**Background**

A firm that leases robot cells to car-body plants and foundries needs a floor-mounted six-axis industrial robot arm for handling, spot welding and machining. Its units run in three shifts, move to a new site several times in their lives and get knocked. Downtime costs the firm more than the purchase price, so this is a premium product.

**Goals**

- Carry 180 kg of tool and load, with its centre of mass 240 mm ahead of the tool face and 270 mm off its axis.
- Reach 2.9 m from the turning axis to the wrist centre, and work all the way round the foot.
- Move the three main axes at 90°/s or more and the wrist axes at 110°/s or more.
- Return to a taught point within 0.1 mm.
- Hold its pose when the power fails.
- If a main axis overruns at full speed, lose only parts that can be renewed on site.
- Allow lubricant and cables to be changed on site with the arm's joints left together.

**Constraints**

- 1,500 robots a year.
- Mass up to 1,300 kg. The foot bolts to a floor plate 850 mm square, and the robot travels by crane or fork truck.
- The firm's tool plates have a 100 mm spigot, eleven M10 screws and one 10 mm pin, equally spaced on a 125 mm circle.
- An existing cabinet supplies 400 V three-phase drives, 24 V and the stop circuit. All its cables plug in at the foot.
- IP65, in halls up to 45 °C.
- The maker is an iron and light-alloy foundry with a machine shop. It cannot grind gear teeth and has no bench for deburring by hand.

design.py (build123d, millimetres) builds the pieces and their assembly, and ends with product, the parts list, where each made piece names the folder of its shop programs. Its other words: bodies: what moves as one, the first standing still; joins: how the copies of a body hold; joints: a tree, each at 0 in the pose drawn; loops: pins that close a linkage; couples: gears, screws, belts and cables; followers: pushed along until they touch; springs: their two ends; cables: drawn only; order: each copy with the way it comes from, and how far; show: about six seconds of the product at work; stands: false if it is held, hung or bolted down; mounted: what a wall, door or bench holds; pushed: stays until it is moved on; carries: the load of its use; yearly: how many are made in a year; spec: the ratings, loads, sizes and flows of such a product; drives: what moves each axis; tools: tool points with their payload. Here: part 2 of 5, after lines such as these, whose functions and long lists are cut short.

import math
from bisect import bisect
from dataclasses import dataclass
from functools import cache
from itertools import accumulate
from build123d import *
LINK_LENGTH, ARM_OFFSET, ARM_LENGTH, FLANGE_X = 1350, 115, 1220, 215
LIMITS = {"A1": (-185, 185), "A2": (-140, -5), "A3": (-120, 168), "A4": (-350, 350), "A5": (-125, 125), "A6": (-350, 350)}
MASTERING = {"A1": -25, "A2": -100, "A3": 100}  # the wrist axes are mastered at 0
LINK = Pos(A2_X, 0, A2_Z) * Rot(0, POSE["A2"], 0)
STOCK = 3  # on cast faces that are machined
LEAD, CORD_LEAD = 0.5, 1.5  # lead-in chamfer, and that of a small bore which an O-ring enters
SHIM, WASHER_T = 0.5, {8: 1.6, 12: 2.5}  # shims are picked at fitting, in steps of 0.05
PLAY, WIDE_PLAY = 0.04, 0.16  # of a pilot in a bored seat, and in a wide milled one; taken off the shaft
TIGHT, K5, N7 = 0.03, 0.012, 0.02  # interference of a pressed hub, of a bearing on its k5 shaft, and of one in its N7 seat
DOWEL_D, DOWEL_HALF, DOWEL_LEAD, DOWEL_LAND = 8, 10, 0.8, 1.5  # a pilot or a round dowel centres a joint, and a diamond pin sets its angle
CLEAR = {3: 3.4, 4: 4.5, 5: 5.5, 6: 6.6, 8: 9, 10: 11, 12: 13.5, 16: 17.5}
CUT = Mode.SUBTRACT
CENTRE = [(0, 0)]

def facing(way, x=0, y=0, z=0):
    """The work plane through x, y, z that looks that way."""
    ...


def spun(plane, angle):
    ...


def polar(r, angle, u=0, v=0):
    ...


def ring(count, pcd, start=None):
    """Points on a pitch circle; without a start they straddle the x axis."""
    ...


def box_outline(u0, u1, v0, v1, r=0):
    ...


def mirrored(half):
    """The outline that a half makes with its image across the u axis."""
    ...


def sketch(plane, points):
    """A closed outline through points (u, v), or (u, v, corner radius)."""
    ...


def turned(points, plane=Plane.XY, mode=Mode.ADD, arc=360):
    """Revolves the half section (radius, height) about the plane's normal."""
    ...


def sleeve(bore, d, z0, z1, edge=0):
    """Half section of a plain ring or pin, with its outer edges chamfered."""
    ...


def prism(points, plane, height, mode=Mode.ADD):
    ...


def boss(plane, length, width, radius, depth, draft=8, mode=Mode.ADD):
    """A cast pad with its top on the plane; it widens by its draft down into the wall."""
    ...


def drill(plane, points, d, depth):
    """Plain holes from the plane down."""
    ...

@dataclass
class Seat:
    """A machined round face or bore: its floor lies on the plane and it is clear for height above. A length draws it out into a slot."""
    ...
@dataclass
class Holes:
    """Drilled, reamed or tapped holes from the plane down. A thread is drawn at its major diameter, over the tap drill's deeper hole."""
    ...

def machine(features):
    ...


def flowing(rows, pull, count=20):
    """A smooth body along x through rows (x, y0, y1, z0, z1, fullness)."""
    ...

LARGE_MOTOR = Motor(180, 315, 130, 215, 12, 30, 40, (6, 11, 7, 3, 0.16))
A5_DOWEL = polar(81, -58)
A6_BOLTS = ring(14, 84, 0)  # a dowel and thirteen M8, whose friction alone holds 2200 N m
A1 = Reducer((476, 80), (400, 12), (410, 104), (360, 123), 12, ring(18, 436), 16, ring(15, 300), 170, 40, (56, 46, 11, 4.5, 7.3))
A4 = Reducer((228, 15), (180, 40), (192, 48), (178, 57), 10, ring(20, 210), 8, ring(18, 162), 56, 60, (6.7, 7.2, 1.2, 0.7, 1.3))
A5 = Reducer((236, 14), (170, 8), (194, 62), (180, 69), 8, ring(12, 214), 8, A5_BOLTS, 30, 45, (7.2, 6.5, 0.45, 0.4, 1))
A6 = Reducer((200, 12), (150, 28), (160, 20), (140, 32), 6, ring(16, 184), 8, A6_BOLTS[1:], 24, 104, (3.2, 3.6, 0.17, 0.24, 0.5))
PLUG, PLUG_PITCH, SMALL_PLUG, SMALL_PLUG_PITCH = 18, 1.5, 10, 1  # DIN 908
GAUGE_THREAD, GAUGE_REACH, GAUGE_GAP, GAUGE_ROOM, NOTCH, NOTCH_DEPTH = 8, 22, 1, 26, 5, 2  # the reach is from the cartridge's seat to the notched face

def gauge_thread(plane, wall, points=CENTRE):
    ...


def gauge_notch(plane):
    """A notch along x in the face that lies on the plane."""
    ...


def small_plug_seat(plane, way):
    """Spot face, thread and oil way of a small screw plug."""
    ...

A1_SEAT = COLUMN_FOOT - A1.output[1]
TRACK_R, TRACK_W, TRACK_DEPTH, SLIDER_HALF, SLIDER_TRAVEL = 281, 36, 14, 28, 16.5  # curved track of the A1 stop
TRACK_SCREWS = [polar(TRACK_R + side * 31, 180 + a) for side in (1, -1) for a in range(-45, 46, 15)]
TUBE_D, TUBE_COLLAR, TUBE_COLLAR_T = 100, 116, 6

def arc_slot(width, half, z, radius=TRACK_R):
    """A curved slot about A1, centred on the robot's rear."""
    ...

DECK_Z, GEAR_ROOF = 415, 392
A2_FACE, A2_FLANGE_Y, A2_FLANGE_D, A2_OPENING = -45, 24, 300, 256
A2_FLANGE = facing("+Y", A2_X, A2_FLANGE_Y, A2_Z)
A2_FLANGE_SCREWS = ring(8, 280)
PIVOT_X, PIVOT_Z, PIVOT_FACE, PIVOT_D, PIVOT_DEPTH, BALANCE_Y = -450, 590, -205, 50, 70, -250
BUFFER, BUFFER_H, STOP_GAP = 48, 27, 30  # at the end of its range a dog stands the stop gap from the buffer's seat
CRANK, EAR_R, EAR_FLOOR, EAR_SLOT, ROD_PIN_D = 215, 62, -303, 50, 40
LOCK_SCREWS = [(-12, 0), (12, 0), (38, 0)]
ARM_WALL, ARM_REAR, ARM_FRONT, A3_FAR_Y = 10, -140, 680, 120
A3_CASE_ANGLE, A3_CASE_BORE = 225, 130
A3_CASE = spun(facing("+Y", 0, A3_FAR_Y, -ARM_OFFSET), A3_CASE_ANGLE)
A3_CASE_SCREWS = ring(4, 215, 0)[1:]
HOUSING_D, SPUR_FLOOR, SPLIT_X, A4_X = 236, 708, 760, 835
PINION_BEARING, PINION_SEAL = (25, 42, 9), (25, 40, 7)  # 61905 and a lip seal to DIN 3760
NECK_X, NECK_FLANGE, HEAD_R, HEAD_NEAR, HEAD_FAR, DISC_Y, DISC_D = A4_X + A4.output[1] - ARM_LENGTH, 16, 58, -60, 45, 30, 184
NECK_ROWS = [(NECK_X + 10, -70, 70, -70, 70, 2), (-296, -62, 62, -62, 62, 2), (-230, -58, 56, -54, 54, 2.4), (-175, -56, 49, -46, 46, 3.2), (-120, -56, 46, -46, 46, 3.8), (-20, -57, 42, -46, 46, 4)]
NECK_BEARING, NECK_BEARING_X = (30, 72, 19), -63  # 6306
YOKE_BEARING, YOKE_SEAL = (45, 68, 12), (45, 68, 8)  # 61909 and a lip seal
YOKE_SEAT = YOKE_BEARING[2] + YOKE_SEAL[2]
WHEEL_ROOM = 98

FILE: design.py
MASTER_PAD, MASTER_SCREWS = facing("-Y", -112, -56.5, 30), [(-11, 0), (11, 0)]
NECK_PLUGS = [facing("-Z", -272, 0, -60), facing("+Z", -294, 0, 64)]  # drain and filler of the neck and head
NECK_PAD = Plane(Rot(127, 0, 0) * facing("+Z", -284, 0, 63).location)
A4_GAUGE = facing("+X", A4_X + A4.barrel[1] + GAUGE_REACH - ARM_LENGTH, A4.barrel[0] / 2 - 1.5)
A5_NOTCH = facing("+Y", -130, 46.5)
WRIST_FEATURES = [
    Seat("A4 output face", facing("-X", NECK_X), DISC_D + 30, STOCK + 1),
    Seat("neck bearing seat", facing("-X", NECK_BEARING_X), NECK_BEARING[1], NECK_BEARING_X - NECK_X, 1),
    Holes("A4 carrier bolts", facing("-X", NECK_X), A4.out_holes, CLEAR[A4.out_screw], NECK_FLANGE + 1),
    Seat("A5 output face", facing("+Y", y=HEAD_FAR), DISC_D + 8, STOCK + 1),
    Seat("bevel wheel room", facing("+Y", y=16), WHEEL_ROOM, HEAD_FAR - 16, LEAD),
    Holes("A5 carrier bolts", facing("+Y", y=HEAD_FAR), A5.out_holes, CLEAR[A5.out_screw], HEAD_FAR - DISC_Y + 2),
    Seat("yoke side face", facing("-Y", y=HEAD_NEAR), 2 * HEAD_R + 8, STOCK + 1),
    Seat("yoke bearing seat", facing("-Y", y=HEAD_NEAR + YOKE_SEAT), YOKE_BEARING[1] - N7, YOKE_SEAT, LEAD),
    *[Seat("bolt spot face", facing("-Y", u, DISC_Y, v), 16, 4) for u, v in A5.out_holes],
    Holes("mastering plate screws", MASTER_PAD, MASTER_SCREWS, 4, 8, "tap"),
    Holes("dress thread", facing("-Y", -135, -56.5), CENTRE, 6, 9, "tap"),
    Holes("A5 carrier dowel", facing("+Y", y=HEAD_FAR), [A5_DOWEL], DOWEL_D, HEAD_FAR - DISC_Y + 2, "ream"),
    gauge_thread(facing("-X", NECK_X, A4_GAUGE.origin.Y), A4_GAUGE.origin.X - NECK_X),
    gauge_notch(A5_NOTCH),
    *[feature for plane in NECK_PLUGS for feature in small_plug_seat(plane, 26)],
]


@cache
def wrist_skin():
    with BuildPart() as skin:
        add(flowing(NECK_ROWS, "z", 16))
        turned([(0, -STOCK), (DISC_D / 2, -STOCK), (DISC_D / 2, NECK_FLANGE, 2), (0, NECK_FLANGE)], spun(facing("+X", NECK_X), 40))
        turned([(0, HEAD_NEAR - STOCK), (HEAD_R, HEAD_NEAR - STOCK), (HEAD_R, DISC_Y - 2, 8), (DISC_D / 2, DISC_Y - 1, 2), (DISC_D / 2, HEAD_FAR + STOCK), (0, HEAD_FAR + STOCK)], facing("+Y"))
        boss(Plane(MASTER_PAD.location * Pos(0, -12)), 36, 38, 4, 26, 1)
        boss(Plane(A4_GAUGE.location * Pos(-6, 0)), 30, 18, 8, A4_GAUGE.origin.X - NECK_X + STOCK, 2)
        turned([(0, 0), (9.5, 0), (10.5, 6), (0, 6)], A4_GAUGE, CUT)
        boss(NECK_PAD, 18, 8, 3, 6, 55)
        for plane in NECK_PLUGS:
            turned([(0, -10), (11, -10), (9, 2), (0, 2)], plane)
    return skin.part


@cache
def wrist_core():
    with BuildPart() as core:
        turned([(0, NECK_X - 50), (33.5, NECK_X - 50), (33.5, NECK_X + 18), (48, NECK_X + 40, 10), (44, -235), (37.5, -180), (37.5, -100), (34, -90), (34, 0), (0, 0)], spun(facing("+X"), 90))
        turned([(0, -100), (29, -100), (29, -35), (42, -35, 6), (45, 90), (0, 90)], facing("+Y"))
    return core.part


def make_wrist_body():
    with BuildPart() as body:
        add(wrist_skin())
        add(wrist_core(), mode=CUT)
        machine(WRIST_FEATURES)
    return body.part


# ---------------------------------------------------------------- swivel housing, about the wrist centre

YOKE_NEAR, YOKE_FAR, DRUM_FACE, CASE_FLOOR, CASE_RIM, CROSS_CENTRES = -63, 50, 100, -80, -116, 94
A5_PLANE = facing("-Y", y=HEAD_FAR + A5.output[1])
A6_X, BARREL_X, BARREL_R = 160, 131, 102
A6_PLANE = facing("+X", A6_X)
CARTRIDGE_D, CARTRIDGE_SCREWS = 45, ring(4, 57)
CROSS_PLANES = [facing("-Y", x, CASE_FLOOR) for x in (0, CROSS_CENTRES)]
COVER_SCREWS = [(x, side * z) for side in (1, -1) for x, z in ((-45, 45), (36, 58), (120, 47))]
CASE_RADII, CASE_ROOMS = (71, 61), (114, 94)
A6_PLUG = facing("+Y", 123, 72, 55)
A6_DRAIN = facing("-Y", 126, -70, -66)
CASE_PLUG = facing("+Z", 14, -98, 67)
A5_GAUGE, THROAT_R = A5_NOTCH.offset(GAUGE_REACH), 16
SWIVEL_FEATURES = [
    Seat("A5 reducer face", facing("+Y", y=DRUM_FACE), A5.flange[0] + 6, STOCK + 3),
    Seat("A5 reducer bore", facing("+Y", y=YOKE_FAR - 1), A5.barrel[0], DRUM_FACE - YOKE_FAR + 1, 1),
    Holes("A5 case screws", facing("+Y", y=DRUM_FACE), A5.case_holes, A5.case_screw, 21, "tap"),
    Seat("oil plug face", A6_PLUG, 26, 24),
    Holes("oil way", A6_PLUG, CENTRE, 10, 36),
    Holes("oil plug", A6_PLUG, CENTRE, PLUG, 14, "tap", PLUG_PITCH),
    Seat("side cover face", facing("-Y", CROSS_CENTRES / 2 - 5, CASE_RIM), 240, STOCK + 1),
    *[Seat("spur gear room", plane, d, CASE_FLOOR - CASE_RIM) for plane, d in zip(CROSS_PLANES, CASE_ROOMS)],
    *[Seat("cartridge bore", plane.offset(-depth), CARTRIDGE_D, depth, CORD_LEAD) for plane, depth in zip(CROSS_PLANES, (18, 73))],
    *[Holes("cartridge screws", plane, CARTRIDGE_SCREWS, 5, 11, "tap") for plane in CROSS_PLANES],
    Holes("side cover screws", facing("-Y", y=CASE_RIM), COVER_SCREWS, 5, 12, "tap"),
    *small_plug_seat(A6_DRAIN, 58),
    *small_plug_seat(CASE_PLUG, 16),
    gauge_thread(A5_GAUGE, A5_GAUGE.origin.Y - YOKE_FAR),
    Seat("A6 reducer face", A6_PLANE, 2 * BARREL_R + 8, STOCK + 1),
    Seat("A6 spigot bore", A6_PLANE.offset(-A6.spigot[1] - 1), A6.spigot[0], A6.spigot[1] + 1, 1),
    Seat("mitre gear room", facing("+X", CROSS_CENTRES + 6), 48, 32),
    Holes("A6 case screws", A6_PLANE, A6.case_holes, A6.case_screw, 15, "tap"),
]


def case_outline(y, grow=0):
    """The side case: two round ends, joined by their tangents."""
    (r0, r1), plane = (r + grow for r in CASE_RADII), facing("-Y", y=y)
    a = math.degrees(math.acos((r0 - r1) / CROSS_CENTRES))
    rear, front = ([plane.from_local_coords(polar(r, t, x)) for t in turns] for r, x, turns in ((r0, 0, (a, 180, -a)), (r1, CROSS_CENTRES, (-a, 0, a))))
    return Face(Wire([Edge.make_three_point_arc(*rear), Edge.make_line(rear[2], front[0]), Edge.make_three_point_arc(*front), Edge.make_line(front[2], rear[0])]))


@cache
def swivel_skin():
    with BuildPart() as skin:
        turned([(0, 56), (62, 56), (92, 100, 40), (BARREL_R, BARREL_X - 6, 6), (BARREL_R, A6_X + STOCK), (0, A6_X + STOCK)], facing("+X"))
        turned([(0, YOKE_FAR), (107, YOKE_FAR, 3), (117, 72, 40), (A5.flange[0] / 2, DRUM_FACE + STOCK), (0, DRUM_FACE + STOCK)], spun(facing("+Y"), 180))
        loft([case_outline(YOKE_NEAR, 1), case_outline(CASE_RIM - STOCK)], ruled=True)
        boss(Plane(A5_GAUGE.location * Pos(10, 0)), 42, 22, 10, A5_GAUGE.origin.Y - YOKE_FAR, 3)
    return skin.part


@cache
def swivel_core():
    """The gap of the yoke, whose two slanted faces stop the neck just past the range of A5, with the rooms that open from it."""
    reach = polar(200, 180 - LIMITS["A5"][1], 59)
    with BuildPart() as gap:
        prism([(59, 0), reach, (-150, reach[1]), (-150, -reach[1]), (reach[0], -reach[1])], facing("-Y", y=YOKE_FAR), YOKE_FAR - YOKE_NEAR)
        fillet(gap.edges().group_by(Axis.Y)[0].sort_by(Axis.X)[-2:], THROAT_R)
    with BuildPart() as core:
        turned([(0, 74), (6, 74), (A6.spigot[0] / 2 - STOCK, 122), (A6.spigot[0] / 2 - STOCK, A6_X + 35), (0, A6_X + 35)], facing("+X"))
        turned(sleeve(0, DISC_D + 26, 9, 90), spun(facing("+Y"), 180), CUT)
        turned(sleeve(0, 72, MITRE_BACK, 90), spun(facing("-Y", CROSS_CENTRES), 180), CUT)
        add(gap.part)
        turned([(0, YOKE_NEAR), (HEAD_R + 4, YOKE_NEAR), (HEAD_R + 4, 17), (DISC_D / 2 + 3, 19, 3), (DISC_D / 2 + 3, YOKE_FAR), (A5.barrel[0] / 2 - STOCK, 135), (0, 135)], spun(facing("+Y"), 180))
        for plane, d in zip(CROSS_PLANES, CASE_ROOMS):
            turned(sleeve(0, d - 2 * STOCK, STOCK, 70), plane)
    return core.part


def make_swivel_housing():
    with BuildPart() as housing:
        add(swivel_skin())
        add(swivel_core(), mode=CUT)
        machine(SWIVEL_FEATURES)
    return housing.part


# ---------------------------------------------------------------- A3 gear case, which sets the motor up and back: x from A3 to the motor

A3_STEP, A3_SOLE, A3_FLOOR, A3_RIM, A3_LID, A3_PILOT = 82.5, 6, 15, 48, 74, 7
A3_INPUT_BEARING, IDLER_BEARING, IDLER_PIN_D, IDLER_PIN_DEPTH = YOKE_BEARING, NECK_BEARING, 20, 10
A3_MOTOR = spun(Plane(A3_CASE.location * Pos(2 * A3_STEP, 0, A3_LID)), -A3_CASE_ANGLE)
A3_NOSE = [(-54, -42, 26), (50, -80, 60)]
A3_LID_SCREWS, A3_LID_SINK = mirrored([(-30, 38), (38, 60), (120, 66), (222, 50)]), 7
A3_FILLER = facing("+Z", 52, -36, A3_LID)
A3_CASE_FEATURES = [
    Seat("joint face", facing("+Z", 98, 0, A3_RIM), 330, STOCK + 1),
    Seat("bearing face", facing("+Z", z=A3_FLOOR), 72, STOCK),
    Seat("bearing seat", facing("+Z", z=A3_FLOOR - A3_INPUT_BEARING[2]), A3_INPUT_BEARING[1] - N7, A3_INPUT_BEARING[2], LEAD),
    Seat("shaft passage", facing("+Z", z=-A3_PILOT - 1), 60, A3_PILOT + 5),
    Seat("idler pin face", facing("+Z", A3_STEP, 0, A3_FLOOR), 44, STOCK),
    Seat("idler pin bore", facing("+Z", A3_STEP, 0, A3_FLOOR - IDLER_PIN_DEPTH), IDLER_PIN_D, IDLER_PIN_DEPTH, LEAD),
    *[Seat("spot face", facing("+Z", u, v, A3_FLOOR), 26, STOCK) for u, v in A3_CASE_SCREWS],
    Holes("gear case screws", facing("+Z", z=A3_FLOOR), A3_CASE_SCREWS, CLEAR[12], A3_FLOOR + STOCK),
    Holes("lid screws", facing("+Z", z=A3_RIM), A3_LID_SCREWS, 6, 13, "tap"),
]
A3_LID_FEATURES = [
    Seat("joint face", facing("-Z", 119, 0, A3_RIM), 360, STOCK + 1),
    Seat("shaft end room", facing("-Z", z=A3_RIM + 7), 66, 7),
    Seat("idler pin bore", facing("-Z", A3_STEP, 0, A3_RIM + IDLER_PIN_DEPTH), IDLER_PIN_D, IDLER_PIN_DEPTH, LEAD),
    Seat("motor face", facing("+Z", 119, 0, A3_LID), 360, STOCK + 1),
    Seat("motor bore", facing("+Z", 2 * A3_STEP, 0, A3_RIM - 0.5), LARGE_MOTOR.spigot, A3_LID - A3_RIM + 0.5, 1),
    Holes("motor screws", facing("+Z", 2 * A3_STEP, 0, A3_LID), ring(4, LARGE_MOTOR.pcd, 0), LARGE_MOTOR.screw, 18, "tap"),
    Holes("oil filler", A3_FILLER, CENTRE, PLUG, A3_LID - A3_RIM, "tap", PLUG_PITCH),
    *[Seat("counterbore", facing("+Z", u, v, A3_LID - A3_LID_SINK), 12, A3_LID_SINK) for u, v in A3_LID_SCREWS],
    Holes("lid screws", facing("-Z", z=A3_RIM), A3_LID_SCREWS, CLEAR[6], A3_LID - A3_RIM - A3_LID_SINK + 1),
]


@cache
def a3_case_skin():
    foot, pilot, top = 122, A3_CASE_BORE / 2 + STOCK, A3_RIM + STOCK
    with BuildPart() as skin:
        turned([(0, -A3_PILOT - STOCK), (pilot, -A3_PILOT - STOCK), (pilot + 1, -STOCK), (foot - 0.5, -STOCK), (foot, A3_SOLE), (foot - 0.5, A3_FLOOR + 2, 2), (0, A3_FLOOR + 2)])
        extrude(sketch(Plane.XY.offset(A3_SOLE), mirrored([*A3_NOSE, (249, -80, 70)])), top - A3_SOLE, dir=(0, 0, 1), taper=1.5)
        for k, r in enumerate((38, 62, 60)):
            turned([(0, A3_FLOOR + 1.5), (r, A3_FLOOR + 1.5), (r + 1, top), (0, top)], facing("+Z", k * A3_STEP), CUT)
    return skin.part


def make_a3_gear_case():
    r = (A3_CASE_BORE - WIDE_PLAY) / 2
    with BuildPart() as case:
        add(a3_case_skin())
        turned([(0, A3_PILOT), (r - LEAD, A3_PILOT), (r, A3_PILOT - LEAD), (r, 0), (2 * r, 0), (2 * r, 20), (0, 20)], facing("-Z"), CUT)
        machine(A3_CASE_FEATURES)
    return case.part


@cache
def a3_lid_skin():
    with BuildPart() as skin:
        outline = mirrored([*A3_NOSE, (118, -80, 20), (2 * A3_STEP, -129, 18), (2 * A3_STEP + 129, 0, 18)])
        extrude(sketch(Plane.XY.offset(A3_RIM - STOCK), outline), A3_LID - A3_RIM + 2 * STOCK, dir=(0, 0, 1), taper=1.5)
    return skin.part


def make_a3_gear_lid():
    with BuildPart() as lid:
        add(a3_lid_skin())
        machine(A3_LID_FEATURES)
    return lid.part


# ---------------------------------------------------------------- covers of the wrist

DRUM_COVER = facing("+Y", y=A5_PLANE.origin.Y)
DRUM_RIM, DRUM_CROWN = 10, 28
DRUM_PLUG = facing("+Z", -45, 0, DRUM_CROWN - 1)
DRUM_COVER_FEATURES = [
    Seat("joint face", facing("-Z"), A5.flange[0] + 6, STOCK + 1),
    Seat("spigot bore", facing("-Z", z=A5.spigot[1] + 1), A5.spigot[0], A5.spigot[1] + 1, 1),
    Holes("A5 case screws", facing("-Z"), A5.case_holes, CLEAR[A5.case_screw], DRUM_RIM + 2),
    *[Seat("spot face", facing("+Z", u, v, DRUM_RIM), 17, 12) for u, v in A5.case_holes],
    Seat("oil plug face", DRUM_PLUG, 40, STOCK + 2),
    Holes("oil plug", DRUM_PLUG, CENTRE, PLUG, 16, "tap", PLUG_PITCH),
]


@cache
def drum_cover_skin():
    with BuildPart() as skin:
        turned([(0, -STOCK), (A5.flange[0] / 2, -STOCK), (A5.flange[0] / 2 - 0.5, DRUM_RIM + 1, 3), (100, DRUM_RIM + 3, 6), (88, DRUM_CROWN, 16), (0, DRUM_CROWN)])
    return skin.part


@cache
def drum_cover_core():
    with BuildPart() as core:
        turned([(0, -25), (A5.spigot[0] / 2 - STOCK, -25), (A5.spigot[0] / 2 - STOCK, DRUM_CROWN - 12, 5), (0, DRUM_CROWN - 12)])
    return core.part


def make_drum_cover():
    with BuildPart() as cover:
        add(drum_cover_skin())
        add(drum_cover_core(), mode=CUT)
        machine(DRUM_COVER_FEATURES)
    return cover.part


COVER_T, GASKET_T, GASKET_GAP = 5, 1, 0.8


def make_side_cover():
    with BuildPart() as cover:
        extrude(facing("-Y").to_local_coords(case_outline(0, -1)), COVER_T, dir=(0, 0, 1))
        drill(Plane.XY.offset(COVER_T), COVER_SCREWS, CLEAR[5], COVER_T)
    return cover.part


def make_side_gasket():
    with BuildPart() as gasket:
        extrude(facing("-Y").to_local_coords(case_outline(0, -1)), GASKET_T, dir=(0, 0, 1))
        drill(Plane.XY.offset(GASKET_T), COVER_SCREWS, CLEAR[5], GASKET_T)
        for x, d in zip((0, CROSS_CENTRES), CASE_ROOMS):
            drill(Plane.XY.offset(GASKET_T), [(x, 0)], d, GASKET_T)
    return gasket.part


# ---------------------------------------------------------------- spur gears and shafts


@dataclass
class Teeth:
    """Involute teeth, the first on the x axis."""

    module: float
    count: int
    angle: float = 20
    backlash: float = 0.05

    @property
    def tip(self):
        return self.module * (self.count + 2) / 2

    @property
    def root(self):
        return self.module * (self.count - 2.5) / 2

    @property
    def base(self):
        return self.module * self.count / 2 * math.cos(math.radians(self.angle))

    def half_angle(self, r):
        involute = lambda a: math.tan(a) - a
        thick = (math.pi * self.module / 2 - self.backlash) / (self.module * self.count)
        return math.degrees(thick + involute(math.radians(self.angle)) - involute(math.acos(min(self.base / r, 1))))

    def cut(self, z0, z1):
        """Cuts the gaps between two heights."""
        low, high, middle = max(self.base, self.root), self.tip + 0.05, 180 / self.count
        left, right = ([Vector(*polar(r, middle + side * (middle - self.half_angle(r))), z0) for r in (self.root, low, (low + high) / 2, high)] for side in (-1, 1))
        over = Vector(*polar(high + 1, middle), z0)
        edges = [Edge.make_three_point_arc(*flank[1:]) for flank in (left, right)] + [Edge.make_line(flank[3], over) for flank in (left, right)]
        edges += [Edge.make_line(*flank[:2]) for flank in (left, right) if low > self.root] + [Edge.make_line(left[0], right[0])]
        gap = extrude(Face(Wire(edges)), z1 - z0, dir=(0, 0, 1), mode=Mode.PRIVATE)
        add([gap.rotate(Axis.Z, 360 * k / self.count) for k in range(self.count)], mode=CUT)

    def socket(self, play=0.025):
        """Outline of the splined hole for these teeth, with this play on each flank."""
        low, high = self.root + 0.35 * self.module, self.tip + 0.1
        flank = [(r, self.half_angle(r) + math.degrees(play / r)) for r in (low + (high - low) * k / 4 for k in range(5))]
        return [polar(r, 360 * k / self.count + a) for k in range(self.count) for r, a in [(r, -a) for r, a in flank] + flank[::-1]]


@dataclass
class Key:
    """Parallel key to DIN 6885 A."""

    width: float
    height: float
    length: float
    sunk: float

    def seat(self, d, z, side=1):
        """Cuts the seat in a shaft, on its +x or -x side."""
        prism(box_outline(-self.length / 2, self.length / 2, -self.width / 2, self.width / 2, self.width / 2), Plane(self.place(d, z, side)), self.width, CUT)

    def reach(self, d):
        return d / 2 + self.height - self.sunk + 0.3

    def way(self, d, z0, z1, both=False):
        """Cuts the keyway in a hub, or two opposite ones."""
        prism(box_outline(-both * self.reach(d), self.reach(d), -self.width / 2, self.width / 2), Plane.XY.offset(z0), z1 - z0, CUT)

    def place(self, d, z, side=1):
        return Plane((side * (d / 2 - self.sunk), 0, z), x_dir=(0, 0, 1), z_dir=(side, 0, 0)).location


# A mesh has 0.1 of backlash, which is 0.03 either way at the tool. The flanks are hobbed, thinly cased and paired, not ground
LARGE_SPLINE, SMALL_SPLINE = Teeth(2, 14, 30, 0.04), Teeth(1, 14, 25, 0.04)  # the small spline has 25 degree flanks
DRIVE_PINION, A1_WHEEL, A3_IDLER = Teeth(2.5, 22), Teeth(2.5, 110), Teeth(2.5, 44)
WRIST_PINION, WRIST_WHEEL = Teeth(2, 22), Teeth(2, 50)
CROSS_TEETH = (Teeth(2, 52), Teeth(2, 42))
KEY_4, KEY_5, KEY_6, KEY_8 = Key(4, 4, 10, 2.5), Key(5, 5, 16, 3), Key(6, 6, 14, 3.5), Key(8, 7, 22, 4)
PRESSED_SPLINE = -0.01  # a drive pinion is pressed on its flanks

DRIVE_PINION_Z, DRIVE_PINION_W, A1_WHEEL_Z, A1_WHEEL_W, A1_WHEEL_WEB, A1_WHEEL_BORE = 26, 24, 366, 22, 12, 120
A1_WHEEL_SCREWS = ring(6, 146)
DRIVE_PINION_SECTION = sleeve(24, 2 * DRIVE_PINION.tip, 0, DRIVE_PINION_W, LEAD)
A1_WHEEL_SECTION = [(A1_WHEEL_BORE / 2, LEAD), (A1_WHEEL_BORE / 2 + LEAD, 0), (A1_WHEEL.tip, 0), (A1_WHEEL.tip, A1_WHEEL_W), (88, A1_WHEEL_W), (84, A1_WHEEL_WEB), (A1_WHEEL_BORE / 2, A1_WHEEL_WEB)]
A1_WHEEL_FEATURES = [Holes("screws", Plane.XY.offset(A1_WHEEL_WEB), A1_WHEEL_SCREWS, CLEAR[8], A1_WHEEL_WEB)]


def make_drive_pinion():
    with BuildPart() as pinion:
        turned(DRIVE_PINION_SECTION)
        DRIVE_PINION.cut(0, DRIVE_PINION_W)
        prism(LARGE_SPLINE.socket(PRESSED_SPLINE), Plane.XY, DRIVE_PINION_W, CUT)
    return pinion.part


def make_a1_centre_gear():
    with BuildPart() as gear:
        turned(A1_WHEEL_SECTION)
        A1_WHEEL.cut(0, A1_WHEEL_W)
        machine(A1_WHEEL_FEATURES)
    return gear.part


A3_GEAR_Z, IDLER_W, IDLER_BORE = A3_LID - DRIVE_PINION_Z - DRIVE_PINION_W, 22, IDLER_BEARING[1] - TIGHT
IDLER_SECTION = [(IDLER_BORE / 2, LEAD), (IDLER_BORE / 2 + LEAD, 0), *sleeve(64, 2 * A3_IDLER.tip, 0, IDLER_W, LEAD)[1:], (32, IDLER_BEARING[2]), (IDLER_BORE / 2, IDLER_BEARING[2])]
IDLER_FOOT, IDLER_JOURNAL, IDLER_TIP = IDLER_PIN_D / 2 + TIGHT, (IDLER_BEARING[0] + K5) / 2, (IDLER_PIN_D - PLAY) / 2
IDLER_ENDS = (A3_FLOOR - IDLER_PIN_DEPTH + LEAD, A3_RIM + IDLER_PIN_DEPTH - 1)
IDLER_PIN_SECTION = [*sleeve(0, 2 * IDLER_FOOT, *IDLER_ENDS, LEAD)[:3], (IDLER_FOOT, A3_FLOOR), (19, A3_FLOOR), (19, A3_GEAR_Z), (IDLER_JOURNAL, A3_GEAR_Z), (IDLER_JOURNAL, A3_RIM - 1.2),
                     (IDLER_JOURNAL - 1, A3_RIM - 0.2), (IDLER_TIP, A3_RIM - 0.2), *sleeve(0, 2 * IDLER_TIP, *IDLER_ENDS, LEAD)[3:]]


def make_a3_idler():
    with BuildPart() as gear:
        turned(IDLER_SECTION)
        A3_IDLER.cut(0, IDLER_W)
    return gear.part


def make_idler_pin():
    return round_piece(IDLER_PIN_SECTION)


# The A4 and A5 pinions have the arm's x as their z. A lip seal runs on the long rear journal, and a cap shuts the splined bore in front.
PINION_REAR, PINION_X, PINION_FRONT, SPUR_W, CORE_PLUG = ARM_FRONT - 3, SPUR_FLOOR - PINION_BEARING[2], SPLIT_X + PINION_BEARING[2], 18, (18, 6)
A5_WHEEL_X, A4_WHEEL_X = SPUR_FLOOR + 4, SPLIT_X - 4 - SPUR_W
JOURNAL, JOURNAL_W = (PINION_BEARING[0] + K5) / 2, PINION_BEARING[2]
A4_WHEEL_BORE, A5_WHEEL_BORE, A5_HUB = 50, 30, 24
FUNNEL_R, FUNNEL_L = 10, 4  # leads a connecting shaft into its splines


def pinion_section(teeth_x):
    cap, floor = CORE_PLUG[0] / 2, PINION_FRONT - CORE_PLUG[1]
    return [(6, PINION_REAR + FUNNEL_L), (FUNNEL_R, PINION_REAR), (JOURNAL - 1.25, PINION_REAR), (JOURNAL, PINION_REAR + 3), (JOURNAL, SPUR_FLOOR), (15, SPUR_FLOOR), *sleeve(30, 2 * WRIST_PINION.tip, teeth_x, teeth_x + SPUR_W), (15, SPLIT_X),
            (JOURNAL, SPLIT_X), (JOURNAL, PINION_FRONT - LEAD), (JOURNAL - LEAD, PINION_FRONT), (cap + LEAD, PINION_FRONT), (cap, PINION_FRONT - LEAD), (cap, floor), (6, floor)]


def wrist_pinion(teeth_x):
    with BuildPart() as pinion:
        turned(pinion_section(teeth_x))
        WRIST_PINION.cut(teeth_x, teeth_x + SPUR_W)
        prism(SMALL_SPLINE.socket(), Plane.XY.offset(PINION_REAR), PINION_FRONT - PINION_REAR, CUT)
    return pinion.part


def make_a4_pinion():
    return wrist_pinion(A4_WHEEL_X)


def make_a5_pinion():
    return wrist_pinion(A5_WHEEL_X)


def wheel_section(bore, length=SPUR_W):
    hub = [(bore / 2 + 10, SPUR_W), (bore / 2 + 10, length)] if length > SPUR_W else []
    return [(bore / 2, LEAD), (bore / 2 + LEAD, 0), *sleeve(0, 2 * WRIST_WHEEL.tip, 0, SPUR_W, LEAD)[1:-1], *hub, (bore / 2 + LEAD, length), (bore / 2, length - LEAD)]


def wrist_wheel(bore, key, length=SPUR_W):
    with BuildPart() as wheel:
        turned(wheel_section(bore, length))
        WRIST_WHEEL.cut(0, SPUR_W)
        key.way(bore, 0, length)
    return wheel.part


def make_a4_wheel():
    return wrist_wheel(A4_WHEEL_BORE, KEY_6)


def make_a5_wheel():
    return wrist_wheel(A5_WHEEL_BORE, KEY_8, A5_HUB)


CROSS_D, CROSS_HUB, CROSS_W = 15, 8, 15


def cross_gear_section(teeth):
    return [(CROSS_D / 2, LEAD), (CROSS_D / 2 + LEAD, 0), (10.2, 0), (14, 2), (14, CROSS_HUB), *sleeve(0, 2 * teeth.tip, CROSS_HUB, CROSS_HUB + CROSS_W, LEAD)[1:-1], (CROSS_D / 2, CROSS_HUB + CROSS_W)]

def cross_gear(teeth):
    with BuildPart() as gear:
        turned(cross_gear_section(teeth))
        teeth.cut(CROSS_HUB, CROSS_HUB + CROSS_W)
        KEY_5.way(CROSS_D, 0, CROSS_HUB + CROSS_W, both=True)
    return gear.part


def make_a6_driving_gear():
    return cross_gear(CROSS_TEETH[0])


def make_a6_driven_gear():
    return cross_gear(CROSS_TEETH[1])


SPLINE_L, RUN_OUT, SOCKET_DEPTH, SPRING_L = 28, 16, 40, 14


def splined_end(z, way):
    """Half section from a shaft's end at z, over the spline and the hob's run-out."""
    tip, neck = SMALL_SPLINE.tip, SMALL_SPLINE.root - 0.05
    return [(r, z + way * s) for r, s in ((0, 0), (tip - 1, 0), (tip, 1), (tip, SPLINE_L), (neck, SPLINE_L), (neck, SPLINE_L + RUN_OUT))]


# A connecting shaft is a drawn tube, welded to ends that centre in its bore: it would whirl at 5400 rpm, and its motor reaches 4100.
# Its splines, like the centre shaft's, are induction-hardened and fitted with molybdenum paste.
SHAFT_D, SHAFT_BORE, SHAFT_X = 25, 21, ARM_REAR - SOCKET_DEPTH + SPRING_L
SHAFT_END = SPLINE_L + RUN_OUT
SHAFT_SEAM, SHAFT_PLUG, SHAFT_LENGTH = SHAFT_END + 12, (SHAFT_BORE - PLAY) / 2, PINION_REAR + SHAFT_END - SHAFT_X
SHAFT_END_SECTION = [*splined_end(0, 1), (SHAFT_D / 2, SHAFT_END), (SHAFT_D / 2, SHAFT_SEAM - 1.5), (SHAFT_D / 2 - 1, SHAFT_SEAM), (SHAFT_PLUG, SHAFT_SEAM),
                     *sleeve(0, 2 * SHAFT_PLUG, SHAFT_SEAM, SHAFT_SEAM + 16, 1)[3:]]


def make_shaft_end():
    with BuildPart() as end:
        turned(SHAFT_END_SECTION)
        SMALL_SPLINE.cut(0, SPLINE_L)
    return end.part


def make_shaft_tube():
    return round_piece(sleeve(SHAFT_BORE, SHAFT_D, SHAFT_SEAM, SHAFT_LENGTH - SHAFT_SEAM))


# Hollow shaft, centre shaft and spacer have z = 0 at the wrist centre.
MITRE_BACK, MITRE_FRONT, MITRE_BORE = 32, 15, 12
MITRE_KEY_Z = (MITRE_BACK + MITRE_FRONT) / 2
PILOT_BEARING = (15, 28, 7)  # 6902
NECK_SEAL, CENTRE_SEAL = (36, 52, 7), (16, 24, 4)  # lip seals on and in the hollow shaft part the oil of A4 from that of A5 and A6
HOLLOW_D, HOLLOW_BORE, HOLLOW_REAR, HOLLOW_FRONT = 37, 18, PINION_X - ARM_LENGTH, -MITRE_BACK - PILOT_BEARING[2]
HOLLOW_SHOULDERS = (A5_WHEEL_X + A5_HUB - ARM_LENGTH, NECK_BEARING_X - NECK_BEARING[2])
HOLLOW_KEYS = (HOLLOW_SHOULDERS[0] - A5_HUB / 2, NECK_BEARING_X + 9)
CENTRE_SEAL_Z = HOLLOW_FRONT - LEAD - CENTRE_SEAL[2]
NECK_TRACK, NECK_TRACK_END = NECK_SEAL[0] / 2, NECK_X + 8  # the lips run on ground tracks, h11 to DIN 3760
CENTRE_TRACK, CENTRE_TRACK_START = (CENTRE_SEAL[0] - 0.1) / 2, CENTRE_SEAL_Z - 4
WHEEL_SEAT, WHEEL_CLIP_Z, NECK_SEAT, MITRE_SEAT = (A5_WHEEL_BORE + TIGHT) / 2, HOLLOW_SHOULDERS[0] - A5_HUB - 1.6, (NECK_BEARING[0] + K5) / 2, (MITRE_BORE + TIGHT) / 2
HOLLOW_SECTION = [(HOLLOW_BORE / 2, HOLLOW_REAR), (JOURNAL - LEAD, HOLLOW_REAR), (JOURNAL, HOLLOW_REAR + LEAD), (JOURNAL, HOLLOW_REAR + JOURNAL_W), (WHEEL_SEAT, HOLLOW_REAR + JOURNAL_W),
                  (WHEEL_SEAT, WHEEL_CLIP_Z), (14.3, WHEEL_CLIP_Z), (14.3, WHEEL_CLIP_Z + 1.6), (WHEEL_SEAT, WHEEL_CLIP_Z + 1.6),  # groove to DIN 471
                  (WHEEL_SEAT, HOLLOW_SHOULDERS[0]), (NECK_TRACK - 1.2, HOLLOW_SHOULDERS[0]), (NECK_TRACK, HOLLOW_SHOULDERS[0] + 3), (NECK_TRACK, NECK_TRACK_END),
                  (HOLLOW_D / 2, NECK_TRACK_END + 2), (HOLLOW_D / 2, HOLLOW_SHOULDERS[1]), (NECK_SEAT, HOLLOW_SHOULDERS[1]),
                  (NECK_SEAT, HOLLOW_FRONT - LEAD), (NECK_SEAT - LEAD, HOLLOW_FRONT), (CENTRE_SEAL[1] / 2 + LEAD, HOLLOW_FRONT), (CENTRE_SEAL[1] / 2, HOLLOW_FRONT - LEAD),
                  (CENTRE_SEAL[1] / 2, CENTRE_SEAL_Z), (HOLLOW_BORE / 2, CENTRE_SEAL_Z)]
CENTRE_REAR = ARM_FRONT - SOCKET_DEPTH + SPRING_L - ARM_LENGTH
CENTRE_SECTION = [*splined_end(CENTRE_REAR, 1), (SMALL_SPLINE.tip, CENTRE_REAR + SHAFT_END), (SMALL_SPLINE.tip, CENTRE_TRACK_START - 1),
                  (CENTRE_TRACK, CENTRE_TRACK_START), (CENTRE_TRACK, HOLLOW_FRONT), ((PILOT_BEARING[0] + K5) / 2, HOLLOW_FRONT), ((PILOT_BEARING[0] + K5) / 2, -MITRE_BACK),
                  (MITRE_SEAT, -MITRE_BACK), (MITRE_SEAT, -MITRE_FRONT - LEAD), (MITRE_SEAT - LEAD, -MITRE_FRONT), (0, -MITRE_FRONT)]
OUT_PILOT = 4  # height of the A4 and A5 carriers' pilots
SPACER_D, SPACER_BORE = 71, 63
SPACER_SECTION = sleeve(SPACER_BORE, SPACER_D, NECK_X + OUT_PILOT + SHIM, HOLLOW_SHOULDERS[1], LEAD)
SPACER_FEATURES = [Holes("oil way", Plane(Rot(0, 0, angle) * facing("+X", SPACER_D / 2, 0, NECK_PLUGS[0].origin.X).location), CENTRE, 10, 6) for angle in range(0, 360, 90)]


def make_hollow_shaft():
    with BuildPart() as shaft:
        turned(HOLLOW_SECTION)
        for key, z in zip((KEY_8, KEY_6), HOLLOW_KEYS):
            key.seat(A5_WHEEL_BORE, z)
    return shaft.part


def make_centre_shaft():
    with BuildPart() as shaft:
        turned(CENTRE_SECTION)
        SMALL_SPLINE.cut(CENTRE_REAR, CENTRE_REAR + SPLINE_L)
        KEY_4.seat(MITRE_BORE, -MITRE_KEY_Z)
    return shaft.part


def round_piece(section, features=()):
    with BuildPart() as piece:
        turned(section)
        machine(features)
    return piece.part


def make_neck_spacer():
    return round_piece(SPACER_SECTION, SPACER_FEATURES)


CORD, CORD_GROOVE, CORD_DEPTH, CORD_Z = 3, 4, 2.4, 3.5  # O-rings, squeezed by a fifth


def spigot_section(d, length, way, start=0, groove=(CORD_Z - CORD_GROOVE / 2, CORD_Z + CORD_GROOVE / 2)):
    """Outer half section of a spigot from its shoulder to its chamfered end, with the O-ring's groove."""
    r, (near, far) = (d - (WIDE_PLAY if d > 100 else PLAY)) / 2, groove
    return [(radius, start + way * z) for radius, z in ((r, 0), (r, near), (d / 2 - CORD_DEPTH, near), (d / 2 - CORD_DEPTH, far), (r, far), (r, length - LEAD), (r - LEAD, length))]


# Cross shaft and cartridge have z = 0 at their mitre gear's apex.
CROSS_BEARING = (15, 32, 9)  # 6002
CARTRIDGE_FLANGE, CARTRIDGE_TOP = 68, 5 - CASE_FLOOR
CLIP_Z = CARTRIDGE_TOP + CROSS_HUB + CROSS_W
CROSS_KEY_Z, CROSS_JOURNAL, CROSS_SEAT = (CARTRIDGE_TOP + CLIP_Z) / 2, (CROSS_D + K5) / 2, (CROSS_D - PLAY) / 2
CROSS_SECTION = [(0, MITRE_FRONT), (MITRE_SEAT - LEAD, MITRE_FRONT), (MITRE_SEAT, MITRE_FRONT + LEAD), (MITRE_SEAT, MITRE_BACK), (CROSS_JOURNAL, MITRE_BACK), (CROSS_JOURNAL, CARTRIDGE_TOP),
                 (CROSS_SEAT, CARTRIDGE_TOP), (CROSS_SEAT, CLIP_Z), (7.15, CLIP_Z), (7.15, CLIP_Z + 1.1), (CROSS_SEAT, CLIP_Z + 1.1), (CROSS_SEAT, CLIP_Z + 3.5), (CROSS_SEAT - LEAD, CLIP_Z + 4), (0, CLIP_Z + 4)]  # groove to DIN 471
CARTRIDGE_SECTION = [(CROSS_BEARING[1] / 2 + LEAD, MITRE_BACK), *spigot_section(CARTRIDGE_D, -CASE_FLOOR - MITRE_BACK, -1, -CASE_FLOOR)[::-1], (CARTRIDGE_FLANGE / 2, -CASE_FLOOR),
                     (CARTRIDGE_FLANGE / 2, CARTRIDGE_TOP), (CROSS_BEARING[1] / 2 + LEAD, CARTRIDGE_TOP), (CROSS_BEARING[1] / 2, CARTRIDGE_TOP - LEAD), (CROSS_BEARING[1] / 2, CARTRIDGE_TOP - CROSS_BEARING[2]),
                     (14, CARTRIDGE_TOP - CROSS_BEARING[2]), (14, MITRE_BACK + CROSS_BEARING[2]), (CROSS_BEARING[1] / 2, MITRE_BACK + CROSS_BEARING[2]), (CROSS_BEARING[1] / 2, MITRE_BACK + LEAD)]
CARTRIDGE_FEATURES = [Holes("screws", Plane.XY.offset(CARTRIDGE_TOP), CARTRIDGE_SCREWS, CLEAR[5], CARTRIDGE_TOP + CASE_FLOOR)]


def make_cross_shaft():
    with BuildPart() as shaft:
        turned(CROSS_SECTION)
        KEY_4.seat(MITRE_BORE, MITRE_KEY_Z)
        for side in (1, -1):
            KEY_5.seat(CROSS_D, CROSS_KEY_Z, side)
    return shaft.part


def make_bearing_cartridge():
    return round_piece(CARTRIDGE_SECTION, CARTRIDGE_FEATURES)


# ---------------------------------------------------------------- flanges and cable tube

# Its back is bored to centre on the A6 carrier.
TOOL_D, TOOL_T, TOOL_RECESS, TOOL_RECESS_DEPTH, TOOL_HOLES = 196, 32, 100, 10, ring(12, 125, 90)
TOOL_BACK = A6_X + A6.output[1] - FLANGE_X
TOOL_DOWEL, TOOL_SINK = A6_BOLTS[0], 8
TOOL_SECTION = [(10, TOOL_BACK), (A6.output[0] / 2, TOOL_BACK), (A6.output[0] / 2, 1 - TOOL_T), (A6.output[0] / 2 + 1, -TOOL_T), *sleeve(0, TOOL_D, -TOOL_T, 0, 2)[1:-1],
                (TOOL_RECESS / 2 + 1, 0), (TOOL_RECESS / 2, -1), (TOOL_RECESS / 2, -TOOL_RECESS_DEPTH), (10, -TOOL_RECESS_DEPTH)]
TOOL_FEATURES = [
    Holes("tool threads", Plane.XY, TOOL_HOLES[1:], 10, 16, "tap"),
    Holes("tool locating hole", Plane.XY, TOOL_HOLES[:1], 10, 10, "ream"),
    Holes("A6 carrier bolts", Plane.XY.offset(-TOOL_RECESS_DEPTH), A6.out_holes, CLEAR[A6.out_screw], -TOOL_BACK - TOOL_RECESS_DEPTH),
    Holes("carrier dowel", Plane.XY.offset(-TOOL_RECESS_DEPTH), [TOOL_DOWEL], DOWEL_D, -TOOL_BACK - TOOL_RECESS_DEPTH, "ream"),
    *[Seat("counterbore", facing("+Z", u, v, -TOOL_RECESS_DEPTH - TOOL_SINK), 14, TOOL_SINK) for u, v in A6.out_holes],
    Seat("mastering notch", spun(facing("-X", NOTCH_DEPTH - TOOL_D / 2, 0, -TOOL_T / 2), 90), NOTCH, NOTCH_DEPTH + 1, length=TOOL_T + 4),  # A6 is at 0 when it lines up with the notch in the reducer's case
]


def make_tool_flange():
    return round_piece(TOOL_SECTION, TOOL_FEATURES)


MOTOR_FLANGE_T, MOTOR_FLANGE_PILOT = 18, 10
A2_MOTOR = A2_FLANGE.offset(MOTOR_FLANGE_T)
A2_PLUGS = [(0, 107), (0, -107)]
MOTOR_FLANGE_SECTION = [(LARGE_MOTOR.spigot / 2, -MOTOR_FLANGE_PILOT), *spigot_section(A2_OPENING, MOTOR_FLANGE_PILOT, -1)[::-1], *sleeve(0, A2_FLANGE_D, 0, MOTOR_FLANGE_T, 1)[1:-1],
                        (LARGE_MOTOR.spigot / 2 + 1, MOTOR_FLANGE_T), (LARGE_MOTOR.spigot / 2, MOTOR_FLANGE_T - 1)]
MOTOR_FLANGE_FEATURES = [
    Holes("flange screws", Plane.XY.offset(MOTOR_FLANGE_T), A2_FLANGE_SCREWS, CLEAR[8], MOTOR_FLANGE_T),
    Holes("motor screws", Plane.XY.offset(MOTOR_FLANGE_T), ring(4, LARGE_MOTOR.pcd), LARGE_MOTOR.screw, 18, "tap"),
    Holes("oil plugs", Plane.XY.offset(MOTOR_FLANGE_T), A2_PLUGS, PLUG, MOTOR_FLANGE_T + MOTOR_FLANGE_PILOT, "tap", PLUG_PITCH),
]


def make_motor_flange():
    return round_piece(MOTOR_FLANGE_SECTION, MOTOR_FLANGE_FEATURES)


TUBE_BORE, TUBE_TOP = 90, DECK_Z + 5 - A1_SEAT
TUBE_SECTION = [(TUBE_BORE / 2 + 2, -TUBE_COLLAR_T), *sleeve(0, TUBE_COLLAR - 0.1, -TUBE_COLLAR_T, 0, LEAD)[1:-1], *spigot_section(TUBE_D, TUBE_TOP - 2.5, 1)[:-1], (TUBE_D / 2 - 1, TUBE_TOP),
                (TUBE_BORE / 2 + 2, TUBE_TOP), (TUBE_BORE / 2, TUBE_TOP - 2), (TUBE_BORE / 2, 2 - TUBE_COLLAR_T)]


def make_cable_tube():
    return round_piece(TUBE_SECTION)


# ---------------------------------------------------------------- end stops

# If A1 overruns at speed, the four cells at an end of the slider are crushed against the end of the track. Slider and dog are then renewed.
SLIDER_GAP, SLIDER_BLOCK, SLIDER_BLOCK_HALF, SLIDER_TOP, CRUSH_TRAVEL = 0.5, 24, 2.4, 36, 13.5
CELL_COUNT, CELL_D, CELL_STEP = 4, 30, 6.5
CRUSH_CELLS = Holes("crush cells", facing("-Z", z=-TRACK_DEPTH), [polar(TRACK_R, 180 + side * (SLIDER_HALF - CELL_STEP * k)) for side in (1, -1) for k in range(CELL_COUNT)], CELL_D, TRACK_DEPTH - SLIDER_GAP)
DOG_HALF, DOG_T, DOG_REACH, TRACK_COVER_T, TRACK_SINK = 5.8, 20, 315, 15, 8.5
DOG_SCREWS = A1.case_holes[:2] + A1.case_holes[-2:]
GAUGE_SCREWS, A1_GAUGE_R = A1.case_holes[8:10], 251  # the A1 cartridge rides opposite the dog
A1_GAUGE = gauge_thread(Plane.XY.offset(DOG_T), DOG_T, [(-A1_GAUGE_R, 0)])
TRACK_COVER_FEATURES = [
    *[Seat("counterbore", facing("+Z", u, v, TRACK_COVER_T - TRACK_SINK), 16, TRACK_SINK) for u, v in TRACK_SCREWS],
    Holes("screws", Plane.XY.offset(TRACK_COVER_T - TRACK_SINK), TRACK_SCREWS, CLEAR[8], TRACK_COVER_T - TRACK_SINK),
    gauge_notch(Plane(Rot(0, 0, MASTERING["A1"]) * Pos(-A1_GAUGE_R, 0, TRACK_COVER_T))),
]


def slider_steps():
    """The foot that runs in the track and the block that the dog meets, each with its height."""
    return [(arc_slot(TRACK_W - 0.3, SLIDER_HALF, -TRACK_DEPTH), TRACK_DEPTH - SLIDER_GAP), (arc_slot(SLIDER_BLOCK, SLIDER_BLOCK_HALF, -SLIDER_GAP), SLIDER_TOP + SLIDER_GAP)]


def make_stop_slider():
    with BuildPart() as slider:
        for face, height in slider_steps():
            extrude(face, height, dir=(0, 0, 1))
        machine([CRUSH_CELLS])
    return slider.part


def make_track_cover(features=TRACK_COVER_FEATURES):
    with BuildPart() as cover:
        extrude(arc_slot(84, SLIDER_TRAVEL + SLIDER_HALF, 0), TRACK_COVER_T, dir=(0, 0, 1))
        extrude(arc_slot(SLIDER_BLOCK + 2, SLIDER_TRAVEL + SLIDER_BLOCK_HALF + CRUSH_TRAVEL, 0), TRACK_COVER_T, dir=(0, 0, 1), mode=CUT)
        machine(features)
    return cover.part


def case_holes(points):
    return Holes("reducer screws", Plane.XY.offset(DOG_T), points, CLEAR[A1.case_screw], DOG_T + 5)


def case_plate(side, features):
    """A plate under the flange of the A1 reducer, held by the reducer's screws."""
    with BuildPart() as piece:
        prism(mirrored(side), Plane.XY, DOG_T)
        drill(Plane.XY.offset(DOG_T), CENTRE, A1.barrel[0] + 1, DOG_T)
        machine(features)
    return piece.part


def make_stop_dog():
    return case_plate([polar(190, 35), (*polar(238, 35), 6), (*polar(238, 15), 30), (*polar(258, DOG_HALF), 10), (*polar(DOG_REACH, DOG_HALF), 4)], [case_holes(DOG_SCREWS)])


def make_cartridge_holder():
    return case_plate([polar(190, 165), (*polar(238, 165), 6), (*polar(A1_GAUGE_R + 11, 177), 6)], [case_holes(GAUGE_SCREWS), A1_GAUGE])


BUFFER_WEB = 6


def make_buffer():
    with BuildPart() as buffer:
        boss(Plane.XY.offset(BUFFER_H), BUFFER - 2, BUFFER - 2, 2, BUFFER_H, 2)
        turned([(0, 0), (CLEAR[6] / 2, 0), (CLEAR[6] / 2, BUFFER_WEB), (6.5, BUFFER_WEB), (7, BUFFER_H), (0, BUFFER_H)], mode=CUT)
    return buffer.part


# ---------------------------------------------------------------- counterbalance: z along the rod, y along the pins

# Oil at 176 bar pulls the rod in with 28 kN when the link arm is upright. At the end of the 240 stroke the 2 l of nitrogen give 230 bar and 7.4 kN m about A2;
# a fast stroke gives 277 bar, and 321 bar at 55 C.
ROD_PIN = (LINK * Pos(0, BALANCE_Y, CRANK)).position
PIVOT = Vector(PIVOT_X, BALANCE_Y, PIVOT_Z)
CYLINDER = Plane(PIVOT, x_dir=Vector(0, 1, 0).cross(ROD_PIN - PIVOT), z_dir=ROD_PIN - PIVOT)
ROD = CYLINDER.offset((ROD_PIN - PIVOT).length)
EYE_BEARING = (40, 68, 38)  # SL04 5008
EYE_D, EYE_W, EYE_FLAT, EYE_SEAT = 116, 84, 42, EYE_BEARING[1] - PLAY
NIPPLE = Plane(Rot(0, 25, 0) * facing("-X", 2 - EYE_D / 2).location)  # over the grease groove of the bearing
EYE_SECTION = [(EYE_SEAT / 2 + 1, -EYE_W / 2), *sleeve(0, EYE_D, -EYE_W / 2, EYE_W / 2, 2)[1:-1], (30, EYE_W / 2), (30, EYE_BEARING[2] / 2), (EYE_SEAT / 2, EYE_BEARING[2] / 2), (EYE_SEAT / 2, 1 - EYE_W / 2)]
EYE_FEATURES = [Seat("tube face", Plane.XY.offset(EYE_FLAT), 124, EYE_D / 2 - EYE_FLAT), Seat("nipple face", NIPPLE, 16, 3), Holes("grease nipple", NIPPLE, CENTRE, 8, 30, "tap", 1)]


def make_rear_eye():
    with BuildPart() as eye:
        turned(EYE_SECTION, facing("+Y"))
        machine(EYE_FEATURES)
    return eye.part


BARREL_D, BORE_D, ROD_D, NOSE_D, NOSE_Z, BARREL_END, HEAD_REAR, HEAD_FRONT, FINE = 80, 60, 40, 75, 338, 350, 316, 425, 2
BACKUP_T, BACKED_GROOVE = 1.5, (5, 10.5)  # an O-ring under pressure has a back-up ring on its dry side
HEAD_SHIM = 1  # picked so that the tightened head stands upright, 9 degrees for each 0.05
BARREL_SECTION = [(BORE_D / 2, EYE_FLAT), (BARREL_D / 2 - 3, EYE_FLAT), (BARREL_D / 2, EYE_FLAT + 3), (BARREL_D / 2, NOSE_Z - 2.5), (BARREL_D / 2 - 1.5, NOSE_Z - 1),
                  *spigot_section(NOSE_D, BARREL_END - NOSE_Z + 1, 1, NOSE_Z - 1, BACKED_GROOVE), (BORE_D / 2 + 1, BARREL_END), (BORE_D / 2, BARREL_END - 3)]
BARREL_FEATURES = [Holes("vent", facing("+X", BARREL_D / 2, 0, EYE_FLAT + 7), CENTRE, 4, 11)]


def make_cylinder_tube():
    return round_piece(BARREL_SECTION, BARREL_FEATURES)


def port(radius, z, lean, turn):
    """The plane of a port in the head; it leans from the rod's axis, and is turned about it from the top."""
    return Plane(Rot(0, 0, 180 + turn) * Pos(radius, 0, z) * Rot(0, lean, 0))


CHAMBER_END, SEAL_Z, SEAL_W, BUSH = 388, 393, 8, (ROD_D, 44, 20)
G14 = (13.16, 1.337)  # G1/4 to ISO 228
ACCUMULATOR_PORTS = [port(53, 359, 130, turn) for turn in (0, 180)]
GAUGE_PORT, FILLING_PORT = port(57, 395, 55, 0), port(57, 395, 55, 120)
HEAD_SECTION = [(BARREL_D / 2 + 0.5, HEAD_REAR), (46, HEAD_REAR), (48, HEAD_REAR + 2), (48, 350), (68, 374), (68, 384), (50, 410), (50, HEAD_FRONT - 1), (49, HEAD_FRONT),
                (BUSH[1] / 2 + LEAD, HEAD_FRONT), (BUSH[1] / 2, HEAD_FRONT - LEAD), (BUSH[1] / 2, HEAD_FRONT - BUSH[2]), (ROD_D / 2 + 0.2, HEAD_FRONT - BUSH[2]), (ROD_D / 2 + 0.2, SEAL_Z + SEAL_W),
                (ROD_D / 2 + 5, SEAL_Z + SEAL_W), (ROD_D / 2 + 5, SEAL_Z), (ROD_D / 2 + 0.2, SEAL_Z), (ROD_D / 2 + 0.2, CHAMBER_END), (BORE_D / 2, CHAMBER_END), (BORE_D / 2, BARREL_END + HEAD_SHIM),
                (NOSE_D / 2, BARREL_END + HEAD_SHIM), (NOSE_D / 2, NOSE_Z + 4), (NOSE_D / 2 + CORD_LEAD, NOSE_Z), (BARREL_D / 2 + 0.5, NOSE_Z), (BARREL_D / 2 + 0.5, NOSE_Z - 4), (BARREL_D / 2, NOSE_Z - 4), (BARREL_D / 2, HEAD_REAR + 0.5)]
HEAD_FEATURES = [feature for plane, face, thread, way in [(plane, 28, (PLUG, PLUG_PITCH), 8) for plane in ACCUMULATOR_PORTS] + [(plane, 22, G14, 4) for plane in (GAUGE_PORT, FILLING_PORT)]
                 for feature in (Seat("port face", plane, face, 5), Holes("oil way", plane, CENTRE, way, 36 if way > 4 else 35), Holes("port", plane, CENTRE, thread[0], 14, "tap", thread[1]))]


def make_cylinder_head():
    return round_piece(HEAD_SECTION, HEAD_FEATURES)


# Rod, piston and rod eye have z = 0 at the rod pin.
STUD, STUD_L, ROD_FRONT, ROD_REAR, PISTON_L, ROD_EYE_D, ROD_NECK = 24, 30, -78, -480, 36, 90, 44
COLLAR_D, COLLAR_L = 32, 8  # seat of the bellows, between a step in the rod and the rod eye
ROD_NIPPLE = facing("-X", 1 - ROD_EYE_D / 2)
ROD_SPIGOT_D, ROD_SPIGOT_L = 30, 13  # centres the piston and seals its thread
FLATS_D, FLATS_L, FLATS = 37, 24, 32  # the spanner flats lie below the rod seal's lip
STUDS = ((ROD_REAR - ROD_SPIGOT_L, -1, PISTON_L - ROD_SPIGOT_L), (ROD_FRONT, 1, STUD_L))


def stud_section(z, way, length):
    return [(r, z + way * s) for r, s in ((10.5, 0), (10.5, 4), (STUD / 2, 4), (STUD / 2, length - 1.5), (STUD / 2 - 1.5, length), (0, length))]


ROD_STEP, PISTON_THREAD = ROD_FRONT - COLLAR_L - LEAD, ROD_REAR - ROD_SPIGOT_L - 1
ROD_SECTION = [*stud_section(*STUDS[0])[::-1], *spigot_section(ROD_SPIGOT_D, ROD_SPIGOT_L, -1, ROD_REAR, BACKED_GROOVE)[::-1], (ROD_D / 2 - 1, ROD_REAR), (ROD_D / 2, ROD_REAR + 3),
               (ROD_D / 2, ROD_STEP - FLATS_L - 4), (FLATS_D / 2, ROD_STEP - FLATS_L), (FLATS_D / 2, ROD_STEP), (COLLAR_D / 2, ROD_STEP), (COLLAR_D / 2, ROD_FRONT), *stud_section(*STUDS[1])]
ROD_FEATURES = [Seat("spanner flat", facing(way, z=ROD_STEP - FLATS_L / 2).offset(FLATS / 2), 18, 3, length=24) for way in ("+X", "-X")]
PISTON_R, PISTON_SEAL_Z, GUIDE_Z, GUIDE = BORE_D / 2 - 0.3, ROD_REAR - 13, ROD_REAR - 30, (57, 10)
PISTON_SECTION = [(STUD / 2, ROD_REAR - PISTON_L), (PISTON_R - 1, ROD_REAR - PISTON_L), (PISTON_R, ROD_REAR - PISTON_L + 1), (PISTON_R, GUIDE_Z), (GUIDE[0] / 2, GUIDE_Z), (GUIDE[0] / 2, GUIDE_Z + GUIDE[1]),
                  (PISTON_R, GUIDE_Z + GUIDE[1]), (PISTON_R, PISTON_SEAL_Z), (BORE_D / 2 - 5, PISTON_SEAL_Z), (BORE_D / 2 - 5, PISTON_SEAL_Z + SEAL_W), (PISTON_R, PISTON_SEAL_Z + SEAL_W),
                  (PISTON_R, ROD_REAR - 1), (PISTON_R - 1, ROD_REAR), (ROD_SPIGOT_D / 2 + 1.2, ROD_REAR), (ROD_SPIGOT_D / 2, ROD_REAR - 3), (ROD_SPIGOT_D / 2, PISTON_THREAD), (STUD / 2, PISTON_THREAD)]
PISTON_FEATURES = [Holes("pin spanner", facing("-Z", z=ROD_REAR - PISTON_L), ring(2, 40), 6, 8)]
ROD_EYE_FEATURES = [Seat("bearing seat", facing("-Y", y=EYE_BEARING[2] / 2), EYE_SEAT, EYE_BEARING[2], LEAD), Holes("rod thread", facing("-Z", z=ROD_FRONT), CENTRE, STUD, STUD_L + 3, "tap", FINE),
                    Seat("nipple face", ROD_NIPPLE, 12, 2), Holes("grease nipple", ROD_NIPPLE, CENTRE, 6, 13, "tap")]


def make_piston_rod():
    return round_piece(ROD_SECTION, ROD_FEATURES)


def make_piston():
    return round_piece(PISTON_SECTION, PISTON_FEATURES)


def make_rod_eye():
    with BuildPart() as eye:
        with BuildSketch(facing("-Y")) as side:
            Circle(ROD_EYE_D / 2)
            Rectangle(ROD_NECK, -ROD_FRONT, align=(Align.CENTER, Align.MAX))
            fillet(side.vertices().filter_by(lambda v: ROD_FRONT < v.Y < -1), 14)
        extrude(amount=EYE_BEARING[2] / 2, both=True)
        machine(ROD_EYE_FEATURES)
    return eye.part


PIN_L, PIVOT_COLLAR, CAP_T = 112, PIVOT_FACE - BALANCE_Y - EYE_BEARING[2] / 2, 25
PIVOT_END = PIVOT_COLLAR + EYE_BEARING[2]
PIN_SECTION = sleeve(0, ROD_PIN_D - 0.02, -PIN_L, 0, 1)
PIN_FEATURES = [Holes("lock plate screws", Plane.XY, LOCK_SCREWS[:2], 8, 17, "tap")]
PIVOT_SECTION = [(0, -PIVOT_DEPTH), (PIVOT_D / 2 - 1, -PIVOT_DEPTH), ((PIVOT_D + 2 * TIGHT) / 2, 3 - PIVOT_DEPTH), ((PIVOT_D + 2 * TIGHT) / 2, 0), (28, 0), (28, PIVOT_COLLAR - 4), (24, PIVOT_COLLAR),
                 (EYE_BEARING[0] / 2, PIVOT_COLLAR), (EYE_BEARING[0] / 2, PIVOT_END - 1), (EYE_BEARING[0] / 2 - 1, PIVOT_END), (0, PIVOT_END)]
PIVOT_FEATURES = [Holes("cap screws", Plane.XY.offset(PIVOT_END), LOCK_SCREWS[:2], 8, 18, "tap")]
CAP_SECTION = [(0, 0), (24, 0), (24, 12), (32.5, 14), (32.5, CAP_T - 1.5), (31, CAP_T), (0, CAP_T)]
CAP_FEATURES = [Holes("screws", Plane.XY.offset(CAP_T), LOCK_SCREWS[:2], CLEAR[8], CAP_T)]


def make_rod_pin():
    return round_piece(PIN_SECTION, PIN_FEATURES)


def make_pivot_pin():
    return round_piece(PIVOT_SECTION, PIVOT_FEATURES)


def make_pivot_cap():
    return round_piece(CAP_SECTION, CAP_FEATURES)
